# Ladder-climbing show robot, with its ladder

**Who and why**
- A group of small engineering firms wants a crowd-puller for exhibition stands: a humanoid robot that climbs up and down a ladder all day. Visitors stand behind it and look up.
- We supply robot and ladder together, three sets a year.

**What it does**
- Climbs and descends at least 1 m, hand over hand, with grips that visitors can see. No more than 20 s a rung.
- Turns its head at least 75° to each side, toward the visitors.
- Wears our silver suit and green vest, with a 128 x 182 mm card on its back.

**Size and mass**
- Robot: at most 40 kg, so that two people can hang it up; at most 1.5 m from hand to foot at full stretch.
- Ladder: rungs 250 to 400 mm apart; at least 1.4 m of clear width, so that the figure stands against open rungs.
- Whole set: under 4 m high, on a plot of 2.2 x 1.2 m. Nothing longer than 4 m in the truck.

**Loads and safety**
- Any one hand or foot on a rung bears 1,030 N.
- If the robot loses its hold, it is stopped within 200 mm. Everything that stops it bears 3.5 kN.
- It stays where it is when power fails or someone presses stop.

**Duty and site**
- Indoor halls, 180 days a season, 12 hours a day.
- Our floor cabinet gives 24 V DC, 480 W, and has a two-channel stop button.
- Concrete floors that take M12 anchors.

**Cost and making**
- A premium product: reliability in front of the public counts for more than cost.
- The maker is a small precision-engineering workshop. Three sets a year can't pay for moulds or dies. Two fitters put the set up on site with hand tools.

---

**1. What the climb asks of a limb**

I take 35 kg for the robot, or 343 N, and 330 mm between rungs. A hand must rise one pitch plus 72 mm, so that its grip can swing closed over the rung and settle: 402 mm. A link of 265 mm covers that between -40° and 61° for an arm, and between -52° and 47° for a leg.

The hardest normal case is two limbs carrying on level links: 172 N x 0.265 m = 45 Nm each. One limb alone needs 91 Nm.

**2. Limbs that swing sideways**

Links that swing fore and aft would carry the hand 92 mm or more toward and away from the rung over this stroke. A second drive in each limb would have to correct that. At 3.1 kg a drive, four more bring the robot to 47 kg.

So the links swing parallel to the ladder, and hands and feet slide along the rungs instead, by about 60 and 100 mm under load in a steady climb. A guide rod inside each link makes a parallelogram that keeps forearm or shin upright. Each limb then needs one drive.

The rod's lever is 22 mm, but only 10.3 mm of it is effective at 62°. With 1,030 N on the hand and a friction of 0.2, the rod sees 1,030 x 0.2 x 160 / 10.3 = 3.2 kN. Its rod ends are rated at 6.8 kN.

**3. Grips that fold, and hold without power**

A fixed hook can't pass the next rung on such a limb. Each hand and foot is therefore a pawl of 7075-T6, 10 mm thick. The rung pushes up 50 mm in front of the pivot, and the tail presses on a stop pin 29 mm behind it. At 1,030 N the pin takes 1.8 kN, and no motor has to hold.

- A spring closes the pawl. A rotary solenoid folds it by 67.5°, with 0.2 Nm when warm against the 0.135 Nm needed.
- An acetal saddle slides on the rung.
- The body hangs behind the ladder and pulls the hands away from it, so the fingers have a lip behind the rung. The boots bear against the rung with skids.

**4. One drive, four times**

A 56 mm servo gives 0.9 Nm. Through a 50:1 gearhead and a 39:13 chain at 70% efficiency that is 95 Nm. The whole robot on one level link needs 91 Nm; with the efficiency only estimated, a trial lift must show whether one limb manages it. A 150:1 gearhead on the shoulder axis would have to deliver those 95 Nm itself; the 70 mm size is rated at 50 Nm. With the chain it gives 32 Nm.

The chain pulls 95 / 0.0592 = 1.6 kN, and 2.5 kN when the brake slips. The gearhead's output bearings are rated at 2.8 kN. At 2,000 rpm the link turns at 80°/s.

The servo's 1 Nm brake holds 150 Nm at the link, or 570 N at a level hand, so one limb can hold the robot without power.

Each hub turns on a fixed 42CrMo4 axle in two 6004 bearings, 39.5 mm apart. Hook and chain together put about 4 kN on the front one when a leg's brake slips on a level link, friction in the gears left aside. Its static rating is 5 kN.

The neck needs little: a 42 mm servo with a 10:1 gearhead, and stops 3° beyond its 90° each way.

**5. The upper link**

The rung lies 80 mm in front of the link's plane, so every load twists the link. I use 70 x 60 x 3 box tube in 6061-T6. The lower link folds into it through a long mouth in one wall, and this open end limits what the tube can bear. The mouth therefore tapers at 20° to a rounded root.

**6. Rungs and frame**

At mid-span, 1,030 N on 1,560 mm gives 402 Nm. A stainless tube of 30 x 5 mm sees 189 MPa, under the 205 MPa yield of 304. A 3 mm wall would see 257 MPa. The rung with the upper pulleys also bears the rope's 2 x 150 N: with a hand 219 mm from the middle, as near as it comes, 213 MPa if the ends could turn. How much the spigots relieve it has to be worked out, or its wall made thicker.

The frame is bolted from 100 x 100 T-slot profile. Spigots and sleeves inside the uprights take the bolts' preload, so the hollow section isn't crushed.

**7. Catching a fall, and staying in the middle**

A bought fall arrester hangs from the top rail by a 12 mm steel hanger. It locks within 100 mm and brakes at 2 kN. The 34 J of that drop then take another 34 / (2,000 - 343) = 21 mm.

At the top of the climb its wire slants, and 2 kN pulls the ladder forward with 292 N at 3.33 m, or 0.97 kNm. The ladder's own 240 kg resist with 0.68 kNm at best. It must be anchored.

Nothing else holds sliding hands in the middle. A rope loop over four pulleys, drawn to 150 N, pulls the robot back with at least 0.36 N per mm.

**8. Power, stop and cables**

- One board fuses the drives, switches the solenoids and runs the sequence. A single umbilical hangs from the pelvis.
- The stop lines are the only supply of the brakes and of the servos' torque-off inputs, so no software can hold a brake open after a stop.
- The servos' encoders are absolute. A stop loses no position.
- Each limb's 4.5 mm cable crosses the shoulder or hip axis and lies in a loop at the elbow or knee, so it bends and doesn't twist. It has a plug at each end and is changed whole.

**Making**

- Drive plate, deck and floor plate: 10 mm 6061, laser-cut, with edges and seats milled.
- Links: sawn tube, milled; the elbow pin's holes are reamed in line.
- Axles, hubs, pins and spacers: turned.
- Back shells: 1.5 mm sheet, four 45° bends.
- Head, mittens, boots and vest: printed in nylon powder and painted, which needs no mould.
- Suit: cloth cut flat; left and right share patterns.
- Bought: servos, gearheads, chains, bearings, rod ends, solenoids, sensors, connectors, arrester, pulleys.

**Assembly and service**

1. Build the two side frames, which travel whole. On site, bolt rails and rungs between them, anchor the feet and hang the arrester.
2. Build each fork with its pawl, then the lower link, then the upper link with its hub.
3. Fit axles and drives to the drive plate and slide on the limbs. Tension each chain by moving its mount along the plate's slots, and tighten the mount from behind.
4. Add deck, floor, board, side plates and shells, then suit, vest and head.
5. Hang the robot on its rungs; connect wire, rope and umbilical.

Each quarter of the suit opens at the waist and peels back to bare fuses and chains.

**Check against the brief**

- Climb of 1 m: met, 1.32 m or four rungs. The descent's moves are still to be programmed and tried.
- Visible grips: not shown. From behind, mittens and boots hide most of the pawls; the view has to be checked, and the covers cut back if need be.
- 20 s a rung: about 14 s planned (8.1 s of reaching, 3.3 s of pulling, the rest ramps and grip checks); to be tested.
- Head 75° each way: met, 90°.
- Suit, vest and card: met.
- 40 kg: 35 kg budgeted, without the stronger limb drives; to be weighed. If gearheads and brakes, 2 kg a limb, grow with their torque, they add 4 x 2 x (273 / 150 - 1) = 6.6 kg, so they must be chosen to stay within the 5 kg in hand. Above 95 / 0.265 / 9.81 = 36.5 kg one limb no longer lifts the robot alone, but in the climb at least two carry it.
- 1.5 m stretched: met, 1.30 m in height and about 1.4 m from a hand to the opposite foot.
- Rung spacing and clear width: met, 330 mm and 1.56 m.
- Height, plot, truck: met; 3.51 m high, 1.86 x 0.91 m, longest load 3.51 m.
- 1,030 N on one grip: the pawl bears it, with 40 MPa beside its bore, and so do all rungs but the doubtful one with the upper pulleys. The limb as a whole misses the target. On a level link the brake slips from about 570 N and the limb sinks. On a steep leg it holds to about 940 N, and the front hub bearing then sees some 5.5 kN against its 5 kN rating. The arrester backs up the limb, but the limb itself must hold 1,030 x 0.265 = 273 Nm: brake, gearhead and chain have to be chosen anew for that, and must fit drive axes only 88 mm apart. The front hub bearing must become a roller bearing for 12 kN: on a steep leg, hook and chain give it 5.5 x 1,030 / 940 = 6.0 kN, and the guide rod's 3.2 kN, which returns through the link 73 mm in front of the rear bearing, adds up to 3.2 x 73 / 39.5 = 5.9 kN. The rear one, also rated at 5 kN, falls short too: with the chain left aside, the hook gives it 1,030 x 113.5 / 39.5 = 3.0 kN and the rod up to 3.2 x 33.5 / 39.5 = 2.7 kN. A wider front bearing shortens the 39.5 mm and raises all these loads, so the pair has to be worked out together, with the new chain's pull. Both 6001 bearings in elbow and knee must grow as well: the front one sees 1,030 x 102 / 44 = 2.4 kN from the hook and up to 1.6 kN from the rod, the rear one 1,030 x 58 / 44 = 1.4 kN and up to 1.6 kN, against 2.4 kN each. The static strength of the upper link's mouth has yet to be calculated. The stronger drives and bearings cost brake current, and mass, of which 5 kg are in hand. The M6 screw that carries the guide rod stands out 9.5 mm from its lever, and is still to be tested at this load. But 3.2 kN x 9.5 mm = 30 Nm means over 2,000 MPa in the screw alone, and the 6 mm dowel at the rod's other end, though held on both sides, takes 3.2 kN x 44 mm / 4 = 35 Nm, or 1,660 MPa. Thicker pins must replace both, with larger rod ends and room for them in the link.
- Stop within 200 mm: met on the arrester's ratings, 121 mm.
- 3.5 kN in the fall path: to be proof-pulled. The arrester's brake slips at 2 kN, so its maker must confirm the 3.5 kN for wire and housing.
- Holding without power: met, 150 Nm of brake against 91 Nm.
- A season: 180 x 12 h at 14 s is 560,000 rungs. I estimate 1.3 million for the upper link's mouth; to be tested, and inspected each season. Wear of saddles, chains and solenoids, and the drives' heat under the suit, need figures too.
- 480 W: four servos at 4 A, neck 1 A, one solenoid 3 A and brakes 1.2 A would add up to 21 A against 20 A. But a solenoid fires only while its own limb is unloaded, and the sequencer limits that limb's servo to 1 A meanwhile. These 24 W should be enough: 2 kg at the elbow, swung up at 70°/s, ask 2 x 9.81 x 0.265 x 1.22 = 6.3 W. With 0.5 A for board, lamps and sensors, the peak is 3 x 4 + 1 + 1 + 3 + 1.2 + 0.5 = 18.7 A; to be tested. With stronger brakes at 1.2 x 273 / 150 = 2.2 A, that makes 3 x 4 + 1 + 1 + 3 + 2.2 + 0.5 = 19.7 A. Only 0.3 A is left, so the new brakes' real current is still to be checked, and the stop loop's fuse, now 1.85 A, must be raised to carry it.
- Two fitters with hand tools: open. All site joints are bolted, but a side frame weighs about 65 kg, and a safe way to raise it must be found.
- Cost: not costed.

One more weak spot: near the ends of their travel the limbs brush the loose suit, which will wear there. It needs wear patches, which aren't in the model yet.

The model below doesn't yet have the new limb drives, hub and elbow bearings and guide rod pins, and I won't release it before they are settled. The servo's limit of 1 A is tried out at the first trial climb.

design.py (build123d, millimetres) builds the pieces and their assembly, and ends with product, the parts list, where each made piece names the folder of its shop programs. Its other words: bodies: what moves as one, the first standing still; joins: how the copies of a body hold; joints: a tree, each at 0 in the pose drawn; stops: copies that meet at the end of a range; loops: pins that close a linkage; couples: gears, screws, belts and cables; springs: their two ends; cables: drawn only; order: each copy with the way it comes from, and how far; show: about six seconds of the product at work; stands: false if it is held, hung or bolted down; mounted: what a wall, door or bench holds; slings: cloth or cord fast to two bodies; bends: pressed aside as the other moves; carries: the load of its use; yearly: how many are made in a year; spec: the ratings, loads, sizes and flows of such a product; drives: what moves each axis; tools: tool points with their payload. Part 1 of 5:

FILE: design.py
"""Ladder-climbing show humanoid on its ladder.

x runs along the rungs, z up; the rungs lie in y = 0 and the robot hangs on their -y side.
Each limb is a parallelogram that swings parallel to the ladder and ends in a folding pawl.
A fall arrester, shackled under the top rail, holds the robot by a wire if it comes off. The ladder is anchored to the floor by its four feet.
Screws in metal go in with threadlocker.
"""
import functools
import math
from bisect import bisect
from itertools import accumulate, groupby
from typing import NamedTuple

from build123d import *


def sin(degrees):
    return math.sin(math.radians(degrees))


def cos(degrees):
    return math.cos(math.radians(degrees))


def ring_of(radius, count, first=0):
    return [(radius * cos(first + k * 360 / count), radius * sin(first + k * 360 / count)) for k in range(count)]


def corners(x, y):
    return [(-x, -y), (x, -y), (x, y), (-x, y)]


# ---------------------------------------------------------------- standard sizes
PITCH = {3: 0.5, 4: 0.7, 5: 0.8, 6: 1, 8: 1.25, 10: 1.5, 12: 1.75}  # ISO metric coarse
CORE = {3: 2.5, 4: 3.3, 5: 4.2, 6: 5, 8: 6.8, 10: 8.5, 12: 10.2}  # tap drills
CLEAR = {3: 3.4, 4: 4.5, 5: 5.5, 6: 6.6, 8: 9, 10: 11, 12: 13.5}
CAP_HEAD = {3: 5.5, 4: 7, 5: 8.5, 6: 10, 8: 13, 10: 16, 12: 18}  # ISO 4762
BUTTON_HEAD = {4: 7.6, 5: 9.5, 6: 10.5, 10: 17.5}  # ISO 7380
HEX_KEY = {3: 2.5, 4: 3, 5: 4, 6: 5, 8: 6, 10: 8, 12: 10}
SUNK_HEAD = 2.24  # ISO 10642, times the thread
CLINCH_HOLE = 5.4  # self-clinching nut M4
INSERT_D, INSERT_L = 4, 4  # heat-set insert M3
WASHER, FRAME_WASHER = (6.4, 12, 1.6), (10.5, 30, 2.5)  # ISO 7089 M6, ISO 7093 M10
LEAD = 0.5  # lead-in chamfers
RUN, TIGHT, RING_GRIP = 0.04, 0.03, 0.02  # taken off a running shaft, added to a pressed one, taken off the seat of a pressed ring


class Bearing(NamedTuple):
    bore: float
    outside: float
    width: float
    land: float  # outside of the inner ring


HUB_BEARING, ELBOW_BEARING, NECK_BEARING = Bearing(20, 42, 12, 27), Bearing(12, 28, 8, 17.1), Bearing(15, 32, 9, 20.4)  # 6004, 6001, 6002
SENSOR_D, SENSOR_PITCH, SENSOR_GAP, SHORT_SENSOR, LONG_SENSOR = 8, 1, 1, 26, 50  # M8 x 1 inductive switches

# ---------------------------------------------------------------- ladder
RUNG_D, RUNG_WALL, RUNG_PITCH, FIRST_RUNG, RUNGS = 30, 5, 330, 290, 10  # 1030 N at mid-span gives 190 MPa
RUNG_Z = [FIRST_RUNG + k * RUNG_PITCH for k in range(RUNGS)]
LADDER_WIDTH, LADDER_DEPTH = 1560, 350  # clear between the uprights
SECTION, SLOT_AT, SECTION_R, SLOT_W, SLOT_LIP, SECTION_WALL = 100, 25, 3, 10.2, 5, 3  # T-slot profile 100 x 100, slot 10
UPRIGHT_LENGTH = 3500
FOOT_W, FOOT_D, FOOT_T, ANCHORS = 200, 130, 12, [(76, -42), (76, 42)]  # both floor anchors lie outside the frame
UPRIGHT_X, REAR_Y = (LADDER_WIDTH + SECTION) / 2, LADDER_DEPTH + SECTION
BASE_Z, TOP_Z, REAR_RAIL_Z = 95, FOOT_T + UPRIGHT_LENGTH - SECTION / 2, 1250
SIDE_RAIL_Z = (BASE_Z, 1220, 2290, TOP_Z)
FRONT_RAILS, REAR_RAILS = (BASE_Z, TOP_Z), (BASE_Z, REAR_RAIL_Z, TOP_Z)
FRAME_SCREW, FRAME_THREAD, KEY_HOLE = 10, 27, 8
SQUEEZE = 0.3  # a bolt draws the hollow upright together by no more than this; then a spigot or sleeve takes its preload
PLUG_FLANGE, PLUG_LENGTH, PLUG_SPIGOT, SPIGOT_HOLE = 3, 24, SECTION - SQUEEZE, 22  # the spigot lies in both walls of the upright
CRUSH_D, CRUSH_HOLE = 16, 16.5  # sleeves of the long rails' bolts
PULLEY_D, PULLEY_W, PULLEY_BORE, PULLEY_Y, PULLEY_DROP, ROPE_D = 55, 11.8, 8, 48, 62, 4
ROPE_R = PULLEY_D / 2 - 3  # to the middle of the rope in its groove
CARRIER_T, CARRIER_HALF, CLAMP_AT, CLAMP_GAP, CAP_HIGH = 12, 33, 24, 1, 22
TOP_PULLEYS, LOW_PULLEYS = RUNG_Z[8], RUNG_Z[1]
HIGH_AXLE, LOW_AXLE, ROPE_Y = TOP_PULLEYS - PULLEY_DROP, LOW_PULLEYS + PULLEY_DROP, PULLEY_Y + ROPE_R
CLEAT_L, CLEAT_AT = 36, 50  # tensioner of the guide rope, and how far it lies under the low eye
HANGER_T, HANGER_W, HANGER_H, HANGER_DROP, HANGER_TIP, HANGER_SCREWS = 12, 100, 90, 130, 14, corners(32, SLOT_AT)  # on the top rail
HANGER_Y, HANGER_Z = -(SECTION + HANGER_T) / 2, TOP_Z - HANGER_DROP  # middle of its hole
REEL_AT, REEL_D, REEL_W, REEL_NECK_W, DRUM_D, DRUM_W, DRUM_SHAFT = Vector(30, HANGER_Y, 3021), 132, 50, 34, 112, 24, 18  # fall arrester, where it hangs plumb
REEL_SWING = 3.5  # its wire draws it into line, toward the robot
WIRE_D, NOZZLE_DROP, NOZZLE_R, REEL_NECK, REEL_TOP = 4, 98, 16, 35, 228
TANG_W, TANG_T, TANG_IN, EYE_HOLE, EYE_WIRE = 12, 10, 34, 20, 9  # its steel eye, whose T-shaped tang lies between the housing's halves
SHACKLE_PIN, SHACKLE_GAP, SHACKLE_L = 8, 16, 32

# ---------------------------------------------------------------- skeleton
LINK = 265  # shoulder to elbow, hip to knee
PIVOT_X, PIVOT_Z = 95, 150  # shoulder and hip axes from the middle of the frame
WAIST_Z = 1405  # middle of the frame
FOREARM, SHIN = 160, 200  # elbow or knee to the middle of the rung
LIMB_Y = -80  # plane in which the limbs swing
ARM_SWING, LEG_SWING = (-48, 62), (-53, 48)  # link angles from the level
PAWL_Y, FINGER_RISE, TOE_RISE, FOLD = -50, 70, 40, 67.5  # pawl pivots from the rung
ARM_DRAWN, LEG_DRAWN = -170, -208  # elbow and knee over their pivots at the end of a pull
OVERTRAVEL = 72  # lift over a rung at which a pawl swings: a toe needs 55, the rest is for sag and play
NECK_Y, HEAD_Z, HEAD_TURN, NECK_SWING = -295, 1756, 62, 90

# ---------------------------------------------------------------- frame under the suit
PLATE_T, PLATE_X, PLATE_Z, PLATE_FRONT = 10, 128, 197, -164  # drive plate: thickness, half sizes, face
PLATE_BACK = PLATE_FRONT - PLATE_T
DECK_Z, FLOOR_Z = WAIST_Z + PLATE_Z, WAIST_Z - PLATE_Z - PLATE_T  # undersides
SIDE_T, SIDE_REAR, SIDE_LAP = 6, -288, 3
EDGE_SCREW, EDGE_THREAD = 5, 13
SIDE_SCREW_Z, END_SCREW_X = (-185, -100, 100, 185), (-95, -45, 45, 95)
DECK_SCREW_Y, FLOOR_SCREW_Y = (-200, -270), (-187,)
DECK_REAR, DECK_NOSE, FLOOR_REAR, FLOOR_NOSE, FLOOR_SIDE = -340, 76, -267, 44, -200
SIDE_WINDOW, SIDE_WINDOWS = 60, [(-222, z) for z in (0, 75, 150)]
BLOCK_W, BLOCK_D, BLOCK_H, BLOCK_Z = 44, 30, 85, 1545  # tether block
BLOCK_SCREWS = [(x, z) for z in (15, 43) for x in (-12, 12)]
TETHER_Y, LOW_EYE_Y, INLET_Y, INLET_D = PLATE_FRONT + BLOCK_D / 2, -184, -218, 20
INLET_PITCH, INLET_DROP, STEM_D, STEM_THREAD = 1.5, 50, 24, 16  # a stem brings the inlet out under the vest, where fingers reach the plug's ring
RANGER_Y, RANGER_D, RANGER_L, RANGER_NOSE = -251, 18, 45, 14  # laser sensor that measures the height over the floor
SHELL_T, SHELL_BEND, SHELL_Y, SHELL_FLAT, SHELL_DEEP, SHELL_SCREW_AT = 1.5, 2, -355, 72, 95, 80
SHELL_X = PLATE_X + SIDE_T + SHELL_T
CHEST_Z, CHEST_H, WAIST_SHELL_Z, WAIST_SHELL_H = 1519, 158, 1382, 100
SEAT_TOP, SEAT_TILT, SEAT_H, SEAT_TONGUE, SEAT_TONGUE_W = 1316, 32, 80, 40, 128
SHELL_SCREW_IN = 20  # from a shell's upper and lower edge
BACK_LAMP_Z, BACK_LAMP_D = 1555, 19
BOARD_W, BOARD_H, BOARD_T, BOARD_Z, STANDOFF = 170, 90, 1.6, 1260, 60
BOARD_HOLES, NOTCH_W, NOTCH_H = [*corners(78, 38), (-28, 30), (28, 30)], 26, 42  # the supply comes through the notch
BRIDGE_Z, BRIDGE_HOLE, BRIDGE_BORE, BRIDGE_FOOT, BRIDGE_BAR = 113, 20, 17, 4, 5  # the limbs' cables come through the drive plate at these two bridges
BRIDGE_SCREW, BRIDGE_POST, BRIDGE_POST_AT, BRIDGE_CLAMPS = 15, (11, 7), 23, [(x, PIVOT_Z - BRIDGE_Z) for x in (-34, 34)]  # between the guards' posts
SUPPLY_PEG = (0, NOTCH_H - BOARD_H / 2 + 7.5)  # of the supply's socket
SOCKETS = {"supply": (0, NOTCH_H - BOARD_H / 2), "neck": (0, 34), "antennae": (16, 34), "back lamp": (-16, 34), "bus": (-20, 1), "height": (21, 0),
           **{f"{hand} {name}": (side * x, z) for hand, side in (("right", 1), ("left", -1)) for name, x, z in (("shoulder", 42, 32), ("hip", 62, 32), ("fingers", 76, 14), ("toes", 76, -14))}}

# ---------------------------------------------------------------- limb drive
CHAIN_PITCH, ROLLER_D, CHAIN_LINKS, WHEEL_TEETH, PINION_TEETH = 9.525, 6.35, 50, 39, 13  # ISO 606 06B-1
WHEEL_R, PINION_R = (CHAIN_PITCH / 2 / sin(180 / n) for n in (WHEEL_TEETH, PINION_TEETH))
TOOTH_TOP, WHEEL_T = 2, 5  # tips stand this far outside the pitch circle
WHEEL_WINDOW, WHEEL_WINDOWS = 13, ring_of(45, 12)
CHAIN_CENTRES = 100
for _ in range(20):  # the distance at which the chain closes
    CHAIN_LEAN = math.degrees(math.asin((WHEEL_R - PINION_R) / CHAIN_CENTRES))
    CHAIN_CENTRES = CHAIN_PITCH * (CHAIN_LINKS - WHEEL_TEETH * (0.5 + CHAIN_LEAN / 180) - PINION_TEETH * (0.5 - CHAIN_LEAN / 180)) / 2 / cos(CHAIN_LEAN)
MOTOR_X = 44
MOTOR_Z = PIVOT_Z - math.sqrt(CHAIN_CENTRES**2 - (PIVOT_X - MOTOR_X) ** 2)
GEARHEAD_RATIO, GEARHEAD_D, GEARHEAD_L, GEARHEAD_PILOT, GEARHEAD_SHAFT, GEARHEAD_HOLES = 50, 70, 80, 52, 16, ring_of(31, 4, 45)  # sized for the chain's pull, 1600 N at peak torque
GEARHEAD_COLLAR, ADAPTER_W, ADAPTER_L = 20, 60, 15
SERVO_D, SERVO_PILOT, SERVO_SHAFT, SERVO_HOLES = 56, 38.1, 8, corners(23.57, 23.57)  # NEMA 23 face
SERVO_FLANGE, STATOR_L, BRAKE_L, CONTROLLER_L = 6, 60, 29, 28
MOUNT_W, MOUNT_L, MOUNT_H, MOUNT_FLOOR, MOUNT_SCREWS, MOUNT_TRAVEL = 78, 92, 18, 6, corners(30, 38), 4
MOTOR_WINDOW = GEARHEAD_D + MOUNT_TRAVEL + 1
GEARHEAD_Y = PLATE_FRONT + MOUNT_H - MOUNT_FLOOR
GUARD_ROOM, GUARD_WALL, GUARD_FROM, GUARD_TO, GUARD_POST = 12.5, 2, 31, 51, 10  # the chain's plates, 8.3 high, pass between band and teeth
GUARD_POSTS = [(61, -61), (61, 61)]
HOME_AT = 36  # the home sensor sees a hub screw pass in every stroke, which proves the chain against the servo's absolute encoder

# ---------------------------------------------------------------- limb
TUBE_W, TUBE_D, TUBE_WALL = 70, 60, 3  # upper link
LINK_WINDOW, LINK_WINDOWS, MOUTH_HALF, MOUTH_R = 38, (75, 130), TUBE_D / 2 - TUBE_WALL, 6.5
LINK_MOUTH, MOUTH_TAPER, MOUTH_BLEND, MOUTH_ROOT = 80, 20, 100, 15  # the hook twists the tube's open end, so the long mouth runs out in a taper
MOUTH_TIP = LINK - LINK_MOUTH - MOUTH_HALF / math.tan(math.radians(MOUTH_TAPER))
LONG_MOUTH = [(LINK - LINK_MOUTH, MOUTH_HALF, MOUTH_BLEND), (MOUTH_TIP, 0, MOUTH_ROOT), (LINK - LINK_MOUTH, -MOUTH_HALF, MOUTH_BLEND)]
LINK_REAR = LIMB_Y - TUBE_D / 2
HUB_D, HUB_FLANGE, HUB_FLANGE_T, HUB_L, HUB_LIP, HUB_HOLES = 52, 78, 11, 51, 2, ring_of(32, 4, 45)
RACE_D = 37  # shoulders that touch only the outer ring of a 6004
CHAIN_Y = LINK_REAR - HUB_FLANGE_T - WHEEL_T / 2
FRONT_BEARING, REAR_BEARING = LINK_REAR + TUBE_WALL - 0.5 - HUB_BEARING.width, LINK_REAR - HUB_L + HUB_LIP  # their rear faces
SPACER_L = FRONT_BEARING - REAR_BEARING - HUB_BEARING.width
NUT_PLATE, NUT_PLATE_T = 62, 6
LEVER, LEVER_T, LEVER_HUB, LEVER_EYE, LEVER_BORE, LEVER_ANGLE, LEVER_GAP = 22, 10, 30, 16, 17, -90, 8
LEVER_Y = FRONT_BEARING + HUB_BEARING.width + LEVER_GAP
KEY, KEY_SINK, KEY_RISE = 5, 3, 2.3  # DIN 6885
AXLE_FLANGE, AXLE_FLANGE_T, AXLE_PILOT, AXLE_BORE, AXLE_HOLES, AXLE_END = 56, 6, 26, 8, ring_of(21, 4, 45), 2.7
CLIP_SLOT, LEVER_GROOVE, NECK_GROOVE = 1.1, 16.2, 14.3  # DIN 471
ROD_BAR, ROD_D, ROD_NECK, ROD_THREAD = 8, 6, 18, 16
DOWEL_D, DOWEL_HOLE = 6.008, 5.98  # 6 m6, pressed into holes reamed under size
ROD_END_H, ROD_END_BALL, ROD_IN, SLEEVE_D, BALL_SPACER_D = 30, 9, 10, 9, 12
ROD_L = LINK - 2 * (ROD_END_H - ROD_IN)
ROD_SPACER = LIMB_Y - ROD_END_BALL / 2 - LEVER_Y - LEVER_T
LOWER_W, LOWER_TAIL, LOWER_L, LOWER_MOUTH, LOWER_SCREWS = 50, 30, 116, 22, (82, 108)  # forearm and shin
LOWER_IN, BALL_FLOAT = LOWER_W - 2 * TUBE_WALL, 0.8  # the raw inside strays by 0.3; the rod's ball floats between its sleeves
SLEEVE_L = (LOWER_IN - BALL_FLOAT - ROD_END_BALL) / 2
CUP_D, CUP_FLANGE, CUP_FLANGE_T, CUP_LIP, CUP_EYE = 32, 36, 1, 1.5, 25
PIN_HEAD, PIN_HEAD_T, PIN_FLATS, PIN_THREAD = 20, 3, 17, 15
PIN_STEP, PIN_FLOAT, CAP_T, CAP_FLOOR = 15, 0.5, 3.5, 2.5  # the pin's head stands free of the link's wall, so that the tube's size doesn't count
SPOOL_OVER, SPOOL_WAIST, SPOOL_END, SPOOL_RIM = 0.4, 14.5, 16, 3  # spacer of the elbow's bearings: longer than their cups are apart
CUFF_D, CUFF_T, CUFF_AT, HEM_D = 80, 4, 98, 76  # the suit ends this far from the elbow or knee
FOAM_L, FOAM_W, FOAM_T, FOAM_AT = 40, 50, 13, 215  # pad on the upper link, which carries the sleeve
# A limb's cable crosses the shoulder's axis and lies in a loop in the elbow, so that it only bends, on about five diameters
CABLE_D, CLAMP_W, CLAMP_RISE, CLAMP_THREAD = 4.5, 12, 13, 9
LINK_CLAMPS, LOWER_CLAMP, BRIDGE_CABLE_Y = (102, 160), 62, -64  # along the upper link and the lower one, inside their front walls
LOOP_ARC, LOOP_CLEAR = 57, 10  # length of the loop's bend, and how near its middle comes to the elbow's axis

# ---------------------------------------------------------------- pawl, about its pivot
CHEEK_T, CHEEK_R, TONGUE_L, TONGUE_W = 6, 27, 42, 30  # the cheeks are faced on both sides
FORK_SEAT, SEAT_WIDE, SEAT_DEEP, SEAT_LEAD, FORK_PLAY = 44.6, 43.8, TONGUE_L + 1, 0.8, 0.08  # milled inside the lower link's end; the fork is narrower by the play
CHEEK_OUT = (FORK_SEAT - FORK_PLAY) / 2
CHEEK_IN = CHEEK_OUT - CHEEK_T
PAWL_T, PAWL_HUB, PAWL_TAIL, PAWL_TAIL_H, PAWL_NOSE, PAWL_SEAT, PAWL_CHIN = 10, 15, 34, 16, 16, 16, 6
PAWL_PIN, PAWL_COLLAR, BUSH_D, TANG, TANG_DEEP = 12, 20, 14, 2, 3
STOP_D, STOP_PEG = 12, 8
STOP_AT = (-29, -(PAWL_TAIL_H + STOP_D) / 2)
BUFFER_D, BUFFER_L, BUFFER_PIN, BUFFER_PEG = 16, 32, 8, 6  # polyurethane sleeve: a pawl that arrives with 0.2 J presses it in by 1 mm, 2 degrees
LIP_T, LIP_LOW, LIP_CORNER = 8, -12, 3.5  # the fingers' hook behind the rung; its height from the rung's middle
SPRING_WIRE, SPRING_R, SPRING_PITCH, SPRING_TURNS, SPRING_Z, SPRING_PRELOAD = 1, 9.75, 1.2, 5, 6.5, 190  # whole turns; degrees that it is wound up, for 0.085 N m
SPRING_LEG, SPRING_HOOK_AT, SPRING_HOOK, SPRING_BEND = 33, -22, 8, 2
PAWL_SENSORS, COVER_SCREWS = [(-19, -6), (-1, 20)], [(-42, 15), (-46, -28)]  # the sensors see the tail: seated, and folded
SOLENOID_D, SOLENOID_L, SOLENOID_GRIP, SOLENOID_SCREWS = 48, 18, 14, [(-14, -14), (14, 14)]
SOLENOID_DOWELS, SMALL_DOWEL, SMALL_DOWEL_HOLE, SMALL_DOWEL_L = [(-14, 14), (14, -14)], 3, 2.98, 10  # reamed in one set-up with the bush's seat, they centre the solenoid on the pawl
JUNCTION, JUNCTION_AT, JUNCTION_SCREWS, JUNCTION_THREAD = (12, 24, 28), (-48, -3), (-8, 8), 6  # behind the tail; solenoid and sensors plug into it
LIMB_COUPLING, PAWL_COUPLING, OUTLETS = (12, 10, 18), (7, 6, 10), [(1, z) for z in (-8, 0, 8)]
PAD_L, PAD_W, PAD_TOP, PAD_TOE, PAD_SEAT, PAD_SCREW_AT, PAD_GRIP, PAD_CORNER = 42, 30, 22, 4, 18, 12, 4, 4  # heights from the rung's middle; the screws' heads lie 3 under the saddle
HOOD_W, HOOD_WALL, HOOD_ROUND, HOOD_RIB, HOOD_SCREW_UP = 76, 2, 14, 7, 10
FINGER_ARC, TOE_ARC = (8, -56, 78), (24, -43, 62)  # middle and radius of their backs

# ---------------------------------------------------------------- mitten and boot, from the middle of the rung: z, x0, x1, y0, y1, fullness
COVER_WALL = 2.5
MITTEN_ROWS = [(-56, -38, 38, -118, -42, 2.8), (-38, -41, 41, -120, -36, 2.8), (-15, -53, 51, -128, -25, 2.8), (20, -62, 58, -136, -20, 2.7), (52, -63, 59, -137, -20, 2.8),
               (80, -57, 56, -131, -20, 3), (97, -48, 48, -120, -22, 3), (107, -34, 34, -103, -29, 2.7), (111, -14, 14, -80, -44, 2.2)]
BOOT_ROWS = [(-88, 42, -146, -27), (-66, 47, -152, -21), (-8, 46, -123, -20), (68, 46, -123, -20), (96, 42, -122, -38)]  # its flat facets: z, half width, y0, y1
BOOT_CORNER, SOLE_NOTCH, SOLE_NOTCH_AT = 10, (14, 18), 20
SKID_IN, SKID_OUT, SKID = 39, 44, [(-55, -62), (-17, -24), (-17, 24), (-55, 62)]  # the boot bears on the rung with these: x, and y and z
THUMB_AT, THUMB_SIZE, THUMB_LEAN = (-57, -62, 28), (19, 24, 46), -14

# ---------------------------------------------------------------- neck and head
NECK_SERVO, NECK_SERVO_L, NECK_PILOT, NECK_SERVO_HOLES, NECK_DRIVE = 42, 100, 22, corners(15.5, 15.5), 8  # NEMA 17 face
NECK_Z = DECK_Z + PLATE_T  # heights of the neck count from here
NECK_D, NECK_H, NECK_FOOT, NECK_FOOT_T, NECK_SPIGOT, NECK_HOLES, NECK_EYE = 42, 68, 70, 6, 3, ring_of(29, 4, 45), 27
NECK_LOW, NECK_HIGH, NECK_DOG_Z, RING_GROOVE, RING_SLOT = 24, 54, 14, 33.7, 1.3  # bearings; DIN 472
NECK_SLIP, NECK_RELIEF = 0.02, 14.4  # only the upper bearing is pressed on the stem
NECK_FLAT, DOG_L, DOG_HOLE = NECK_DRIVE / 2 - 0.5, 5, 8
NECK_STOPS = [90 - HEAD_TURN + way * (NECK_SWING + 39) for way in (-1, 1)]  # screws that the set screw's head meets 3 degrees past the swing
NECK_TOP, NECK_PLATE, NECK_PLATE_T, NECK_SHOULDER, HEAD_HOLES = 78, 46, 6, 20, ring_of(16, 4, 45)
HEAD_R, HEAD_WALL, HEAD_OPENING, BULKHEAD_T, HEAD_WIRE_AT = 96, 3, 84, 4, (-30, 0)
BOSS_D, BOSS_RISE, PORT_D = 115, 3, 40  # round boss on the back of the head
VISOR_IN, VISOR_T, VISOR_LAP = HEAD_R + 0.05, 2, 5
VISOR_EDGE = [(-104, -73, 0), (-62, -44, 14), (-22, -62, 22), (10, -42, 22), (4, 26, 14), (36, 32, 12), (40, -14, 9), (68, -20, 9), (60, 50, 10), (98, 86, 0)]  # x, z, radius
VISOR_SCREWS, VISOR_BOSS, VISOR_BOSS_H = [(-20, -49), (-70, -42), (54, 52)], 13, 7  # x and z
ANTENNA_AT, ANTENNA_LEAN, ANTENNA_SPREAD = (-61, 37, 66), 15, 14
ANTENNA_D, ANTENNA_WALL, ANTENNA_L, ANTENNA_BOSS, ANTENNA_IN, TIP_D, TIP_L = 4, 0.75, 190, 16, 12, 10, 32
ANTENNA_COUPLING, ANTENNA_COUPLING_AT = (7, 6, 10), (0, 32)  # on the bulkhead

# ---------------------------------------------------------------- suit, of four-way stretch cloth
# The panels are cut flat and sewn inside out into four quarters; left and right share their patterns. Each quarter is pulled on over its limb and held by touch fasteners.
# Undone at the waist, it peels back down the limb and bares fuses and chains. The panels are drawn as they hang, without their seam allowances
CLOTH_T, BELT_T, BELT_LOW, BELT_HIGH = 1, 2, 1382, 1410
WAIST_HALF, WAIST_BACK, WAIST_FRONT, WAIST_FULL = 152, 282, 42, 4
JACKET_GAP, TROUSER_GAP = 45, 12  # the cloth ends under the vest
RIGHT_SEAM_Z, RIGHT_ELBOW_Z, LEFT_SEAM_X, LEFT_ELBOW_X, LEG_SEAM_X, SEAM_ALLOWANCE = 1665, 1730, 197, 268, 240, 10  # seams round the limbs
TAPE_W, TAPE_T, TAPE_LAP, CUFF_TAPE_H, PLACARD_TAPES = 25, 1.5, 13, 8, (-65, 65)  # touch fasteners, hook and loop together
COLLAR_FOOT, COLLAR_TOP, COLLAR_H, COLLAR_ROLL = 57, 47, 28, 3  # radii, height
VEST_T, VEST_SEAM, VEST_TOP, VEST_BACK, VEST_FRONT = 2.5, 1400, 1635, -365, -35  # inner faces
VEST_SCREWS, SKIRT_SCREWS = [(x, z) for z in (1505, 1570) for x in (-30, 30)], [(0, 1344), (0, 1366)]
VEST_DECK_SCREWS, VEST_FOOT, VEST_JOINT = [(-14, -190), (14, -190)], 4, 0.4
PLACARD_W, PLACARD_H, PLACARD_T, PLACARD_Z = 128, 182, 2, 1494
PLACARD_Y = VEST_BACK - VEST_T - 1  # of the flat that carries it


class Limb(NamedTuple):
    """side: 1 right, -1 left. up: 1 an arm, -1 a leg. rung: height of the rung that it holds."""
    name: str
    side: int
    up: int
    rung: float

    @property
    def lower(self):
        return FOREARM if self.up > 0 else SHIN

    @property
    def rise(self):
        return FINGER_RISE if self.up > 0 else TOE_RISE

    @property
    def pivot(self):
        return Vector(self.side * PIVOT_X, LIMB_Y, WAIST_Z + self.up * PIVOT_Z)

    @property
    def motor(self):
        return Vector(self.side * MOTOR_X, LIMB_Y, WAIST_Z + self.up * MOTOR_Z)

    @property
    def lift(self):
        return self.rung - self.up * self.lower - self.pivot.Z

    @property
    def angle(self):
        return math.degrees(math.asin(self.lift / LINK))

    @property
    def along(self):
        return Vector(self.side * cos(self.angle), 0, sin(self.angle))

    @property
    def elbow(self):
        return self.pivot + self.along * LINK

    @property
    def lever(self):
        return Vector(self.side * cos(LEVER_ANGLE), 0, self.up * sin(LEVER_ANGLE))

    @property
    def to_motor(self):
        return (self.motor - self.pivot).normalized()


LIMBS = [Limb("right arm", 1, 1, RUNG_Z[5]), Limb("left arm", -1, 1, RUNG_Z[4]), Limb("right leg", 1, -1, RUNG_Z[2]), Limb("left leg", -1, -1, RUNG_Z[2])]
RIGHT_ARM, LEFT_ARM, RIGHT_LEG, LEFT_LEG = LIMBS
ARMS, LEGS = LIMBS[:2], LIMBS[2:]


def cuff_rows(limb, rise):
    """The last rows of a sleeve or trouser leg, on the cuff; drawn for the right side."""
    x, z, r = abs(limb.elbow.X), limb.elbow.Z + limb.up * CUFF_AT, HEM_D / 2
    return [(x - r - more, z - limb.up * back, x + r + more, z - limb.up * back, r + more, r + more, 0.5, 2, 2, 2) for back, more in ((rise, 1.5), (0, 0))]


def waist_row(z):
    return (-38, z, WAIST_HALF, z, WAIST_BACK, WAIST_FRONT, 38 / (38 + WAIST_HALF), 3, WAIST_FULL, WAIST_FULL)


# Rows of the suit, from the waist to the cuff: inner seam x and z, outer seam x and z, depth behind and before the seams,
# where between them it is deepest, and how full its inner back, outer back and front are.
RIGHT_SLEEVE_ROWS = [waist_row(BELT_HIGH), (-36, 1470, 162, 1440, 281, 42, 0.22, 3, 4, 4), (-30, 1560, 190, 1485, 281, 42, 0.26, 3, 3.5, 4), (0, 1626, 216, 1545, 280, 42, 0.28, 6, 2.7, 4),
                     (62, 1634, 242, 1610, 236, 42, 0.30, 3.5, 2.2, 4), (98, 1690, 288, 1675, 160, 44, 0.33, 2.2, 2, 4), (132, 1756, 308, 1736, 104, 44, 0.40, 2, 2.1, 4),
                     (167, 1815, 296, 1797, 66, 46, 0.46, 2, 2.2, 3.6), (187, 1845, 284, 1840, 50, 45, 0.5, 2.1, 2.1, 2.4), *cuff_rows(RIGHT_ARM, 8)]
LEFT_SLEEVE_ROWS = [waist_row(BELT_HIGH), (-36, 1470, 155, 1418, 281, 42, 0.22, 3, 4.2, 4), (-30, 1560, 164, 1424, 281, 42, 0.26, 3, 4.2, 4), (0, 1626, 178, 1427, 281, 42, 0.28, 6, 4, 4),
                    (96, 1634, 198, 1426, 266, 42, 0.27, 6, 2.4, 4), (172, 1618, 226, 1421, 150, 43, 0.42, 2.8, 2.1, 4), (236, 1570, 250, 1417, 88, 44, 0.48, 2.2, 2.4, 4.4),
                    (LEFT_ELBOW_X, 1540, LEFT_ELBOW_X, 1415, 66, 44, 0.5, 2.5, 2.8, 4.4)]
LEFT_ELBOW_ROWS = [LEFT_SLEEVE_ROWS[-1], (286, 1525, 296, 1411, 56, 44, 0.5, 2.8, 3.2, 4.4), (292, 1523, 340, 1398, 52, 44, 0.5, 3, 3.2, 4.4), (295, 1525, 390, 1428, 50, 45, 0.5, 3, 3.2, 4.2),
                   (297, 1528, 390, 1490, 45, 44, 0.5, 2.6, 2.6, 3), *cuff_rows(LEFT_ARM, 8)]
SEAT_ROWS = [waist_row(BELT_LOW), (-50, 1305, 168, 1345, 280, 42, 0.27, 3, 3.7, 4), (-55, 1217, 202, 1302, 248, 42, 0.44, 2.8, 2.9, 4), (-18, 1163, 245, 1254, 195, 42, 0.45, 2.8, 2.3, 4)]
RIGHT_TROUSER_ROWS = [*SEAT_ROWS, (66, 1122, 310, 1224, 138, 43, 0.48, 2.2, 2.1, 4), (152, 1086, 372, 1194, 104, 45, 0.5, 2.1, 2.1, 4), (228, 1076, 418, 1146, 78, 45, 0.5, 2.1, 2.1, 3.6),
                      (278, 1074, 402, 1094, 55, 45, 0.5, 2.1, 2.1, 2.6), *cuff_rows(RIGHT_LEG, 7)]
LEFT_TROUSER_ROWS = [*SEAT_ROWS, (68, 1132, 306, 1222, 128, 43, 0.46, 2.2, 2.1, 4), (158, 1104, 362, 1196, 80, 45, 0.48, 2.1, 2.4, 4), (234, 1086, 392, 1152, 56, 45, 0.5, 2.2, 2.8, 4),
                     (282, 1077, 388, 1096, 48, 45, 0.5, 2.1, 2.3, 2.6), *cuff_rows(LEFT_LEG, 7)]

# Rows of the vest, from the back round to the front: y, z, half width, how far its edges curl in.
VEST_ROWS = [(VEST_BACK, VEST_SEAM, 72, 3), (VEST_BACK, 1470, 74, 2), (VEST_BACK, 1550, 94, 3), (VEST_BACK, 1596, 104, 5), (-358, 1621, 95, 8), (-338, 1634, 74, 3), (-310, VEST_TOP, 64, 0),
             (-200, VEST_TOP, 56, 0), (-80, VEST_TOP, 52, 0), (-45, 1634, 48, 0), (VEST_FRONT, 1617, 50, 0), (VEST_FRONT, 1575, 76, 0), (VEST_FRONT, 1480, 74, 0), (VEST_FRONT, VEST_SEAM, 72, 0)]
ROPE_SLOT, ROPE_SWAY = 14, 25  # in the skirt: the guide rope leans toward the ladder as the robot nears the lower pulley
SKIRT_ROWS = [(VEST_BACK, VEST_SEAM, 72, 3), (VEST_BACK, 1340, 62, 1), (-360, 1300, 52, 0), (-336, 1252, 38, 0), (-296, 1204, 26, 0), (-240, 1167, 23, 0), (-160, 1145, 20, 0),
              (-85, 1137, 18, 0), (-50, 1141, 18, 0), (-37, 1168, 20, 0), (VEST_FRONT, 1230, 34, 0), (VEST_FRONT, 1320, 56, 0), (VEST_FRONT, VEST_SEAM, 72, 0)]
VEST_BOSS, COLLAR_SEAT = 5, 0.5
UP, DOWN = (Align.CENTER, Align.CENTER, Align.MIN), (Align.CENTER, Align.CENTER, Align.MAX)


# ================================================================ lofted shapes
def eased(rows, count, measure):
    """Rows at even steps, on curves through the given ones that never overshoot them. measure: the columns that are lengths."""
    steps = [math.sqrt(sum((b[i] - a[i]) ** 2 for i in measure)) for a, b in zip(rows, rows[1:])]
    rates = [[(v - u) / h for u, v in zip(a, b)] for a, b, h in zip(rows, rows[1:], steps)]
    slopes = [rates[0], *([2 * p * q / (p + q) if p * q > 0 else 0 for p, q in zip(a, b)] for a, b in zip(rates, rates[1:])), rates[-1]]
    starts, out = [0, *accumulate(steps)], []
    for i in range(count):
        s = starts[-1] * i / (count - 1)
        k = min(bisect(starts, s), len(steps)) - 1
        t, h = (s - starts[k]) / steps[k], steps[k]
        out.append([(1 + 2 * t) * (1 - t) ** 2 * a + t * (1 - t) ** 2 * h * p + t * t * (3 - 2 * t) * b + t * t * (t - 1) * h * q for a, b, p, q in zip(rows[k], rows[k + 1], slopes[k], slopes[k + 1])])
    return out


def arch(width, depth, crown, full_a, full_b, count):
    """Evenly spaced points (across, deep) on two quarters of a superellipse that meet at the crown."""
    fine = []
    for k in range(241):
        c, s = cos(k * 0.75), sin(k * 0.75) if 0 < k < 240 else 0
        full, half = (full_a, -crown * width) if k <= 120 else (full_b, (1 - crown) * width)
        fine.append((crown * width + half * abs(c) ** (2 / full), depth * s ** (2 / full)))
    run, out = [0, *accumulate(math.dist(a, b) for a, b in zip(fine, fine[1:]))], []
    for i in range(count):
        s = run[-1] * i / (count - 1)
        k = min(bisect(run, s), 240) - 1
        t = (s - run[k]) / (run[k + 1] - run[k])
        out.append(tuple(a + (b - a) * t for a, b in zip(fine[k], fine[k + 1])))
    return out


def curve(points, **ends):
    return Edge.make_spline(points, parameters=list(range(len(points) + bool(ends.get("periodic")))), **ends)


def normals(grid, flip):
    """Normals of a net of points; those of its first and last row lie in that row's plane."""
    out = []
    for i, row in enumerate(grid):
        before, after, line = grid[max(i - 1, 0)], grid[min(i + 1, len(grid) - 1)], []
        square = (row[-1] - row[0]).cross(row[len(row) // 2] - row[0])
        for j in range(len(row)):
            along = after[j] - before[j]
            if i in (0, len(grid) - 1) and square.length > 1:
                along = square.normalized() * math.copysign(1, square.dot(along))
            line.append((row[min(j + 1, len(row) - 1)] - row[max(j - 1, 0)]).cross(along).normalized() * flip)
        out.append(line)
    return out


def skin(inner, outer):
    """A thin solid between two nets of points."""
    return Solid.make_loft([Wire([curve(a), Edge.make_line(a[-1], b[-1]), curve(b[::-1]), Edge.make_line(b[0], a[0])]) for a, b in zip(inner, outer)])


def ramp(value, low, high):
    t = min(max((value - low) / (high - low), 0), 1)
    return t * t * (3 - 2 * t)


class Garment(NamedTuple):
    """The cloth from the waist to a cuff. Its limb panels reach from one seam round the limb to the next.
    Its folds are drawn toward the elbow or knee, round the line from there to root."""
    rows: list
    limb: Limb
    gap: float
    seam: Plane
    root: tuple
    folds: float
    length: int
    gathers: tuple = (0, 1, 0, 0, 0)  # from and to, as shares of its length; how many; their height at the inner and the outer seam
    end: Plane = None


def beside_waist(x):
    return Plane((x, 0, 0), z_dir=(x, 0, 0))


RIGHT_SLEEVE = Garment(RIGHT_SLEEVE_ROWS, RIGHT_ARM, JACKET_GAP, Plane.XY.offset(RIGHT_SEAM_Z - WAIST_Z), (70, -150, 1470), 13, 74, (0.72, 0.97, 3, 9, 5), Plane.XY.offset(RIGHT_ELBOW_Z - WAIST_Z))
RIGHT_ELBOW = RIGHT_SLEEVE._replace(seam=RIGHT_SLEEVE.end, end=None)
LEFT_SLEEVE = Garment(LEFT_SLEEVE_ROWS, LEFT_ARM, JACKET_GAP, beside_waist(-LEFT_SEAM_X), (60, -150, 1560), 8, 30)
LEFT_ELBOW = Garment(LEFT_ELBOW_ROWS, LEFT_ARM, 0, None, (60, -150, 1560), 0, 53, (0.02, 0.945, 6, 0, 22))
ANKLE_GATHERS = (0.85, 0.97, 2, 3, 3)
RIGHT_TROUSER = Garment(RIGHT_TROUSER_ROWS, RIGHT_LEG, TROUSER_GAP, beside_waist(LEG_SEAM_X), (40, -140, 1290), 14, 66, ANKLE_GATHERS)
LEFT_TROUSER = Garment(LEFT_TROUSER_ROWS, LEFT_LEG, TROUSER_GAP, beside_waist(-LEG_SEAM_X), (40, -150, 1270), 10, 66, ANKLE_GATHERS)
BACK, FRONT = -1, 1


def fold_height(garment, point):
    """How far the cloth stands out at a point: long folds that wander, and none under the vest."""
    limb = garment.limb
    apex = Vector(abs(limb.elbow.X) + 70 * abs(limb.along.X), LIMB_Y, limb.elbow.Z + 70 * limb.along.Z + 50 * (limb.lift > 0))
    away = Plane(apex, x_dir=(Vector(garment.root) - apex).cross(Vector(0, 1, 0)), z_dir=Vector(garment.root) - apex).to_local_coords(point)
    turn, far = math.atan2(away.Y, away.X), away.Z + 90 * limb.side
    waves = sum(share * (0.5 + 0.5 * math.sin(count * turn + 1.3 * math.sin(far / wander + 2 * turn) + count)) ** 1.25 * (0.62 + 0.38 * math.sin(far / swell + 3 * turn + count))
                for count, share, wander, swell in ((15, 0.8, 95, 60), (8, 0.5, 56, 75)))
    vest = 30 + 0.22 * (point.Z - 1200) if limb.up < 0 else 80 + 0.22 * min(max(point.Z - 1470, 0), 140)
    free = max(ramp(point.X, vest, vest + 35), ramp(point.Z, VEST_TOP + 15, VEST_TOP + 50))
    return garment.folds * waves * free * ramp(math.hypot(away.X, away.Y), 20, 100)


def gather_height(garment, along, across, half):
    """Rings of spare cloth round a sleeve, flatter toward the rungs."""
    start, end, count, inner, outer = garment.gathers
    wave = (1 - cos(360 * count * min(max((along - start) / (end - start), 0), 1))) / 2
    return wave * (inner + (outer - inner) * ramp(across, 0.25, 1)) * (1 - 0.5 * (half == FRONT) * sin(180 * across) ** 2)


def cloth_nets(garment, half):
    """Inner and outer face of the back or front panel of a garment, about the middle of the waist."""
    across, plain = 57 if half == BACK else 29, []
    for xa, za, xb, zb, back, front, crown, full_a, full_b, full in eased(garment.rows, garment.length, range(5)):
        a, b = Vector(xa, LIMB_Y, za), Vector(xb, LIMB_Y, zb)
        shape = (back, crown, full_a, full_b) if half == BACK else (front, crown, full, full)
        plain.append([a + (b - a).normalized() * s + Vector(0, half * deep, 0) for s, deep in arch((b - a).length, *shape, across)])
    flip, last = -half * garment.limb.up, len(plain) - 1

    def moved(grid, by):
        ways = normals(grid, flip)
        seams = [[Vector(-d.Z, 0, d.X).normalized() * (way * garment.limb.up) for d in (grid[min(i + 1, last)][j] - grid[max(i - 1, 0)][j] for i in range(last + 1))] for j, way in ((0, 1), (-1, -1))]
        for i, line in enumerate(ways):  # both panels share their seams
            line[0], line[-1] = (seams[0][i], seams[1][i]) if 0 < i < last else ((grid[i][0] - grid[i][-1]).normalized(), (grid[i][-1] - grid[i][0]).normalized())
        return [[p + n * by(i, j, p, (p - first).length) for j, (p, n, first) in enumerate(zip(row, line, grid[0]))] for i, (row, line) in enumerate(zip(grid, ways))]

    inner = moved(plain, lambda i, j, p, from_waist: fold_height(garment, p) * ramp(from_waist, 5, 45) * ramp(last - i, 1.5, round(last / 5)) * ramp(LIMB_Y - p.Y, 0, 26)
                  + gather_height(garment, i / last, j / (across - 1), half))
    return [[[Vector(garment.limb.side * p.X, p.Y - LIMB_Y, p.Z - WAIST_Z) for p in row] for row in grid] for grid in (inner, moved(inner, lambda *_: CLOTH_T))]


def make_trunk_panel(garment, half):
    with BuildPart() as panel:
        add(skin(*cloth_nets(garment, half)))
        split(bisect_by=beside_waist(garment.limb.side * garment.gap))
        split(bisect_by=garment.seam, keep=Keep.BOTTOM)
    return panel.part


def make_limb_panel(garment, half):
    with BuildPart() as panel:
        add(skin(*cloth_nets(garment, half)))
        for seam, keep in ((garment.seam, Keep.TOP), (garment.end, Keep.BOTTOM)):
            if seam:
                split(bisect_by=seam, keep=keep)
    return panel.part


def belt_net(half, way, beyond=0):
    """Inner (-1) or outer (1) face of the waistband."""
    out = (CLOTH_T + way * BELT_T) / 2
    line = arch(2 * (WAIST_HALF + out), (WAIST_BACK if half == BACK else WAIST_FRONT) + out, 0.5, WAIST_FULL, WAIST_FULL, 61)
    return [[Vector(s - WAIST_HALF - out, half * deep, z - WAIST_Z) for s, deep in line] for z in (BELT_LOW - beyond, (BELT_LOW + BELT_HIGH) / 2, BELT_HIGH + beyond)]


def make_belt(half):
    with BuildPart() as belt:
        add(skin(belt_net(half, -1), belt_net(half, 1)))
    return belt.part


def make_waist_tape(half):
    """Touch fastener inside the belt, which laps under a panel of the suit"""
    depth, inside = WAIST_BACK if half == BACK else WAIST_FRONT, (CLOTH_T - BELT_T) / 2
    with BuildPart() as tape:
        with BuildSketch():
            for out, mode in ((inside, Mode.ADD), (inside - TAPE_T, Mode.SUBTRACT)):
                with BuildLine():
                    edge = Spline(*((s - WAIST_HALF - out, half * deep) for s, deep in arch(2 * (WAIST_HALF + out), depth + out, 0.5, WAIST_FULL, WAIST_FULL, 61)))
                    Line(edge @ 0, edge @ 1)
                make_face(mode=mode)
            with Locations((JACKET_GAP + WAIST_HALF / 2, half * (TUBE_D / 2 + 1 + depth / 2))):
                Rectangle(WAIST_HALF, depth, mode=Mode.INTERSECT)
        extrude(amount=TAPE_W / 2, both=True)
    return tape.part


def make_tape_patch():
    with BuildPart() as patch:
        Box(TAPE_W, TAPE_W, TAPE_T, align=UP)
    return patch.part


def collar_line(out):
    """Radius and height of the collar, which narrows upward in two soft rolls."""
    line = []
    for k in range(25):
        radius = COLLAR_TOP + (COLLAR_FOOT - COLLAR_TOP) * (1 + cos(7.5 * k)) / 2 + COLLAR_ROLL * (1 - cos(30 * k)) / 2
        slope = (2 * COLLAR_ROLL * sin(30 * k) - (COLLAR_FOOT - COLLAR_TOP) / 2 * sin(7.5 * k)) * math.pi / COLLAR_H
        line.append((radius + out / math.hypot(1, slope), COLLAR_H * k / 24 - out * slope / math.hypot(1, slope)))
    return line


def make_collar():
    with BuildPart() as collar:
        with BuildSketch(Plane.XZ):
            with BuildLine():
                inner = Spline(*collar_line(0))
                outer = Spline(*collar_line(CLOTH_T))
                Line(inner @ 0, outer @ 0)
                Line(inner @ 1, outer @ 1)
            make_face()
        revolve(axis=Axis.Z)
    return collar.part


def vest_band(rows, over):
    """A band from the back round to the front, over the shoulders (1) or under the seat (-1), about the middle of the waist."""
    rows, inner, outer = eased(rows, 60, range(2)), [], []
    for k, (y, z, half, curl) in enumerate(rows):
        a, b = rows[max(k - 1, 0)], rows[min(k + 1, len(rows) - 1)]
        out = Vector(0, a[1] - b[1], b[0] - a[0]).normalized() * over
        line = [Vector(half * j / 4, y - LIMB_Y, z - WAIST_Z) - out * curl * (j / 4) ** 4 for j in range(-4, 5)]
        inner.append(line)
        outer.append([p + out * VEST_T for p in line])
    return skin(inner, outer)


def vest_bosses(screws):
    """They are screwed to the back shells"""
    with Locations(Plane((0, SHELL_Y - LIMB_Y, -WAIST_Z), x_dir=(1, 0, 0), z_dir=(0, -1, 0))), Locations(*screws):
        Cylinder(8, SHELL_Y - VEST_BACK + 1, align=UP)
        Cylinder(CLEAR[4] / 2, 20, align=UP, mode=Mode.SUBTRACT)
        with Locations((0, 0, VEST_BOSS)):
            Cylinder(4.5, 20, align=UP, mode=Mode.SUBTRACT)


@functools.cache
def whole_vest():
    with BuildPart() as vest:
        add(vest_band(VEST_ROWS, 1))
        with Locations((0, PLACARD_Y - LIMB_Y + 1, PLACARD_Z - WAIST_Z)):  # flat for the placard
            Box(2 * JACKET_GAP, 2, PLACARD_H - 12)
        vest_bosses(VEST_SCREWS)
        with Locations((0, NECK_Y - LIMB_Y, VEST_TOP - WAIST_Z + VEST_T - 1.5)):  # seat of the collar
            Cylinder(COLLAR_FOOT + 3, COLLAR_SEAT + 1.5, align=UP)
        for y, d in ((NECK_Y, NECK_FOOT + 6), (TETHER_Y, 42)):
            with Locations((0, y - LIMB_Y, VEST_TOP - WAIST_Z)):
                Cylinder(d / 2, 30, mode=Mode.SUBTRACT)
    return vest.part


def make_vest_back():
    """The vest parts at the neck, so that it comes off with the head in place."""
    with BuildPart() as back:
        add(whole_vest())
        split(bisect_by=Plane((0, NECK_Y - LIMB_Y - VEST_JOINT / 2, 0), z_dir=(0, -1, 0)))
    return back.part

def make_vest_front():
    with BuildPart() as front:
        add(whole_vest())
        split(bisect_by=Plane((0, NECK_Y - LIMB_Y + VEST_JOINT / 2, 0), z_dir=(0, 1, 0)))
        with Locations(*((x, y - LIMB_Y, NECK_Z - WAIST_Z) for x, y in VEST_DECK_SCREWS)):  # posts on the deck
            Cylinder(7, VEST_TOP - NECK_Z + 1, align=UP)
            Cylinder(CLEAR[4] / 2, 40, align=UP, mode=Mode.SUBTRACT)
            with Locations((0, 0, VEST_FOOT)):
                Cylinder(4.5, 40, align=UP, mode=Mode.SUBTRACT)
    return front.part


def make_vest_skirt():
    with BuildPart() as skirt:
        add(vest_band(SKIRT_ROWS, -1))
        vest_bosses(SKIRT_SCREWS)
        for y, d in ((INLET_Y, STEM_D + 4), (RANGER_Y, RANGER_D)):
            with Locations((0, y - LIMB_Y, FLOOR_Z - WAIST_Z)):
                Cylinder(d / 2, 100, align=DOWN, mode=Mode.SUBTRACT)
        with BuildSketch(Plane.XY.offset(FLOOR_Z - WAIST_Z)):
            with Locations((0, LOW_EYE_Y + ROPE_SWAY / 2 - LIMB_Y)):
                SlotCenterToCenter(ROPE_SWAY, ROPE_SLOT, rotation=90)
        extrude(amount=-100, mode=Mode.SUBTRACT)
    return skirt.part


def make_placard():
    with BuildPart() as placard:
        with BuildSketch():
            RectangleRounded(PLACARD_W, PLACARD_H, 3)
        extrude(amount=PLACARD_T)
    return placard.part


# ================================================================ features that many pieces share
class Drilling(NamedTuple):
    """A hole from the point at, along way. thread: tapped so deep, in a core hole that goes deeper."""
    at: tuple
    way: tuple
    d: float
    deep: float
    thread: float = 0


def tapping(at, way, d, thread):
    return Drilling(at, way, d, thread + 3 * PITCH[d], thread)


def drill(table):
    for (d, deep, thread), holes in groupby(table, lambda hole: hole[2:]):
        with Locations(*(Plane(hole.at, z_dir=hole.way) for hole in holes)):
            Cylinder(d / 2, thread or deep, align=UP, mode=Mode.SUBTRACT)
            if thread:
                Cylinder(CORE[d] / 2, deep, align=UP, mode=Mode.SUBTRACT)


def circles(points, d):
    with Locations(*points):
        Circle(d / 2, mode=Mode.SUBTRACT)


def lead_ins(points, d, z, way=1):
    """Chamfers the mouths of bores in the face at z, which looks along way."""
    with Locations(*(Plane((x, y, z), z_dir=(0, 0, -way)) for x, y in points)):
        Cone(d / 2 + LEAD, d / 2, LEAD, align=UP, mode=Mode.SUBTRACT)


def rounded_outline(points):
    """A polygon of (x, y, corner radius), in the sketch that is open."""
    with BuildLine() as line:
        Polyline(*(p[:2] for p in points), close=True)
    face = Face(line.wire())
    for x, y, radius in points:
        if radius:
            face = face.fillet_2d(radius, [min(face.vertices(), key=lambda v: math.dist((v.X, v.Y), (x, y)))])
    return face if face.normal_at().Z > 0 else -face


def make_turned(profile):
    """A solid of revolution about z from its (radius, z) profile."""
    with BuildPart() as turned:
        with BuildSketch(Plane.XZ):
            with BuildLine():
                Polyline(*profile, close=True)
            make_face()
        revolve(axis=Axis.Z)
    return turned.part


def sleeve_profile(bore, outside, length, edge=0.3):
    return [(bore / 2, 0), (outside / 2 - edge, 0), (outside / 2, edge), (outside / 2, length - edge), (outside / 2 - edge, length), (bore / 2, length)]


def doubled(half, length):
    """The profile of a sleeve whose two ends are alike."""
    return [*half, *((r, length - z) for r, z in half[::-1])]


def make_ring(bore, outside, length):
    with BuildPart() as ring:
        Cylinder(outside / 2, length, align=UP)
        Hole(bore / 2)
    return ring.part


# ================================================================ ladder
def profile_section():
    """Outline, hollows and screw ports of the T-slot profile; the slots take nuts of series 10."""
    h, lip, wall = SECTION / 2, SECTION / 2 - SLOT_LIP, SECTION / 2 - SECTION_WALL
    flank = [(SLOT_W / 2, h), (SLOT_W / 2, lip), (10, lip), (10, lip - 4), (4, lip - 10)]
    slot = [*((-x, y) for x, y in flank), *flank[::-1]]
    hollow = [(-18, 18), (-18, 31), (-12, 38), (-12, wall), (12, wall), (12, 38), (18, 31)]
    quarters = lambda points: [[(x * cos(a) + y * sin(a), y * cos(a) - x * sin(a)) for x, y in points] for a in (0, 90, 180, 270)]
    outline = sum(quarters([(-h, h), *((x + at, y) for at in (-SLOT_AT, SLOT_AT) for x, y in slot)]), [])
    return outline, [sum(quarters(hollow), []), *quarters([(38, 38), (38, wall), (wall, wall), (wall, 38)])], corners(SLOT_AT, SLOT_AT)


def make_profile(length, holes):
    outline, hollows, ports = profile_section()
    with BuildPart() as profile:
        with BuildSketch():
            Polygon(*outline[::-1], align=None)
            RectangleRounded(SECTION, SECTION, SECTION_R, mode=Mode.INTERSECT)
            for hollow in hollows:
                Polygon(*hollow[::-1], align=None, mode=Mode.SUBTRACT)
            circles(ports, CORE[FRAME_SCREW])
        extrude(amount=length)
        drill(holes)
    return profile.part


def upright_holes(rails, rungs):
    """The side rails' screws sit in its slots, and are tightened through key holes. Long rails are bolted through it in sleeves, and the rungs' spigots go through it."""
    h, ports = SECTION / 2, corners(SLOT_AT, SLOT_AT)
    return ([Drilling((-way * h, y, z + up - FOOT_T), (way, 0, 0), CRUSH_HOLE, h) for way in (-1, 1) for z in rails for y, up in ports]
            + [Drilling((x, -way * h, z + up - FOOT_T), (0, way, 0), KEY_HOLE, h) for way in (-1, 1) for z in SIDE_RAIL_Z for x, up in ports]
            + [Drilling((-way * h, 0, z - FOOT_T), (way, 0, 0), SPIGOT_HOLE, SECTION_WALL) for way in (-1, 1) for z in rungs]
            + [tapping((x, y, 0), (0, 0, 1), FRAME_SCREW, FRAME_THREAD) for x, y in ports])


def rail_holes(length):
    return [tapping((x, y, z), (0, 0, way), FRAME_SCREW, FRAME_THREAD) for z, way in ((0, 1), (length, -1)) for x, y in corners(SLOT_AT, SLOT_AT)]


def make_front_upright():
    return make_profile(UPRIGHT_LENGTH, upright_holes(FRONT_RAILS, RUNG_Z))


def make_rear_upright():
    return make_profile(UPRIGHT_LENGTH, upright_holes(REAR_RAILS, []))


def make_long_rail():
    return make_profile(LADDER_WIDTH, rail_holes(LADDER_WIDTH))


def make_side_rail():
    return make_profile(LADDER_DEPTH, rail_holes(LADDER_DEPTH))


def make_foot_plate():
    with BuildPart() as plate:
        with BuildSketch():
            RectangleRounded(FOOT_W, FOOT_D, 12)
            circles(ANCHORS, CLEAR[12])
        extrude(amount=FOOT_T)
        with Locations(Plane.XY.rotated((180, 0, 0))), Locations(*corners(SLOT_AT, SLOT_AT)):
            CounterSinkHole(CLEAR[FRAME_SCREW] / 2, SUNK_HEAD * FRAME_SCREW / 2, counter_sink_angle=90)
    return plate.part


RUNG_L = LADDER_WIDTH - 2 * PLUG_FLANGE
PLUG_R, SPIGOT_R = RUNG_D / 2 - RUNG_WALL - 0.1, SPIGOT_HOLE / 2 - 0.1
PLUG_PROFILE = [(0, -PLUG_SPIGOT), (SPIGOT_R - 1, -PLUG_SPIGOT), (SPIGOT_R, 1 - PLUG_SPIGOT), (SPIGOT_R, 0), (RUNG_D / 2, 0), (RUNG_D / 2, PLUG_FLANGE), (PLUG_R, PLUG_FLANGE),
                (PLUG_R, PLUG_LENGTH - 1), (PLUG_R - 1, PLUG_LENGTH), (0, PLUG_LENGTH)]
PLUG_TAP = tapping((0, 0, -PLUG_SPIGOT), (0, 0, 1), FRAME_SCREW, FRAME_THREAD)
CRUSH_SLEEVE = sleeve_profile(CLEAR[FRAME_SCREW], CRUSH_D, SECTION - SQUEEZE)


def make_rung():
    return make_ring(RUNG_D - 2 * RUNG_WALL, RUNG_D, RUNG_L)


def make_rung_plug():
    """Its spigot takes the screw's preload, and leads the rung's end moment into both walls of the upright."""
    with BuildPart() as plug:
        add(make_turned(PLUG_PROFILE))
        drill([PLUG_TAP])
    return plug.part


PULLEY_AT = [(way * PULLEY_Y, -PULLEY_DROP) for way in (-1, 1)]
CARRIER_TAPS = [tapping((way * CLAMP_AT, -CLAMP_GAP / 2, CARRIER_T / 2), (0, -1, 0), 6, 16) for way in (-1, 1)]
CAP_HOLES = [Drilling((way * CLAMP_AT, CAP_HIGH, CARRIER_T / 2), (0, -1, 0), CLEAR[6], CAP_HIGH) for way in (-1, 1)]


def make_pulley_carrier():
    """Half of a split clamp round a rung, with two pulleys below it."""
    wide, low = PULLEY_Y + 13, -PULLEY_DROP - 13
    right = [(wide, low, 12), (wide, low + 24, 10), (CARRIER_HALF, -28, 10), (CARRIER_HALF, -CLAMP_GAP / 2, 0)]
    with BuildPart() as carrier:
        with BuildSketch():
            add(rounded_outline([*right, *((-x, y, r) for x, y, r in right[::-1])]))
            circles([(0, 0)], RUNG_D)
            circles(PULLEY_AT, 6)
        extrude(amount=CARRIER_T)
        drill(CARRIER_TAPS)
    return carrier.part


def make_pulley_cap():
    with BuildPart() as cap:
        with BuildSketch():
            add(rounded_outline([(CARRIER_HALF, CLAMP_GAP / 2, 0), (CARRIER_HALF, CAP_HIGH, 3), (-CARRIER_HALF, CAP_HIGH, 3), (-CARRIER_HALF, CLAMP_GAP / 2, 0)]))
            circles([(0, 0)], RUNG_D)
        extrude(amount=CARRIER_T)
        drill(CAP_HOLES)
    return cap.part


def make_pulley():
    r, w = PULLEY_D / 2, PULLEY_W
    return make_turned([(PULLEY_BORE / 2 + 0.03, 0), (9, 0), (9, 2.5), (r - 9, 2.5), (r - 7, 0.5), (r, 0.5), (r, 2), (r - 5.2, w / 2 - 1.8), (r - 5.2, w / 2 + 1.8), (r, w - 2), (r, w - 0.5), (r - 7, w - 0.5), (r - 9, w - 2.5),
                        (9, w - 2.5), (9, w), (PULLEY_BORE / 2 + 0.03, w)])


def make_hanger():
    """Leads the arrester's pull into the top rail"""
    x, y = HANGER_W / 2, HANGER_H / 2
    right = [(HANGER_TIP - 3, -HANGER_DROP - HANGER_TIP, 12), (x, -y, 20), (x, y, 8)]
    with BuildPart() as hanger:
        with BuildSketch():
            add(rounded_outline([*right, *((-x, y, r) for x, y, r in right[::-1])]))
            circles(HANGER_SCREWS, CLEAR[8])
            circles([(0, -HANGER_DROP)], CLEAR[SHACKLE_PIN])
        extrude(amount=HANGER_T)
    return hanger.part


def eye_tang():
    with BuildSketch() as tang:
        with Locations((0, REEL_TOP - TANG_IN)):
            Rectangle(TANG_W, TANG_IN, align=(Align.CENTER, Align.MIN))
            Rectangle(2 * TANG_W, TANG_T, align=(Align.CENTER, Align.MIN))
    return tang.sketch
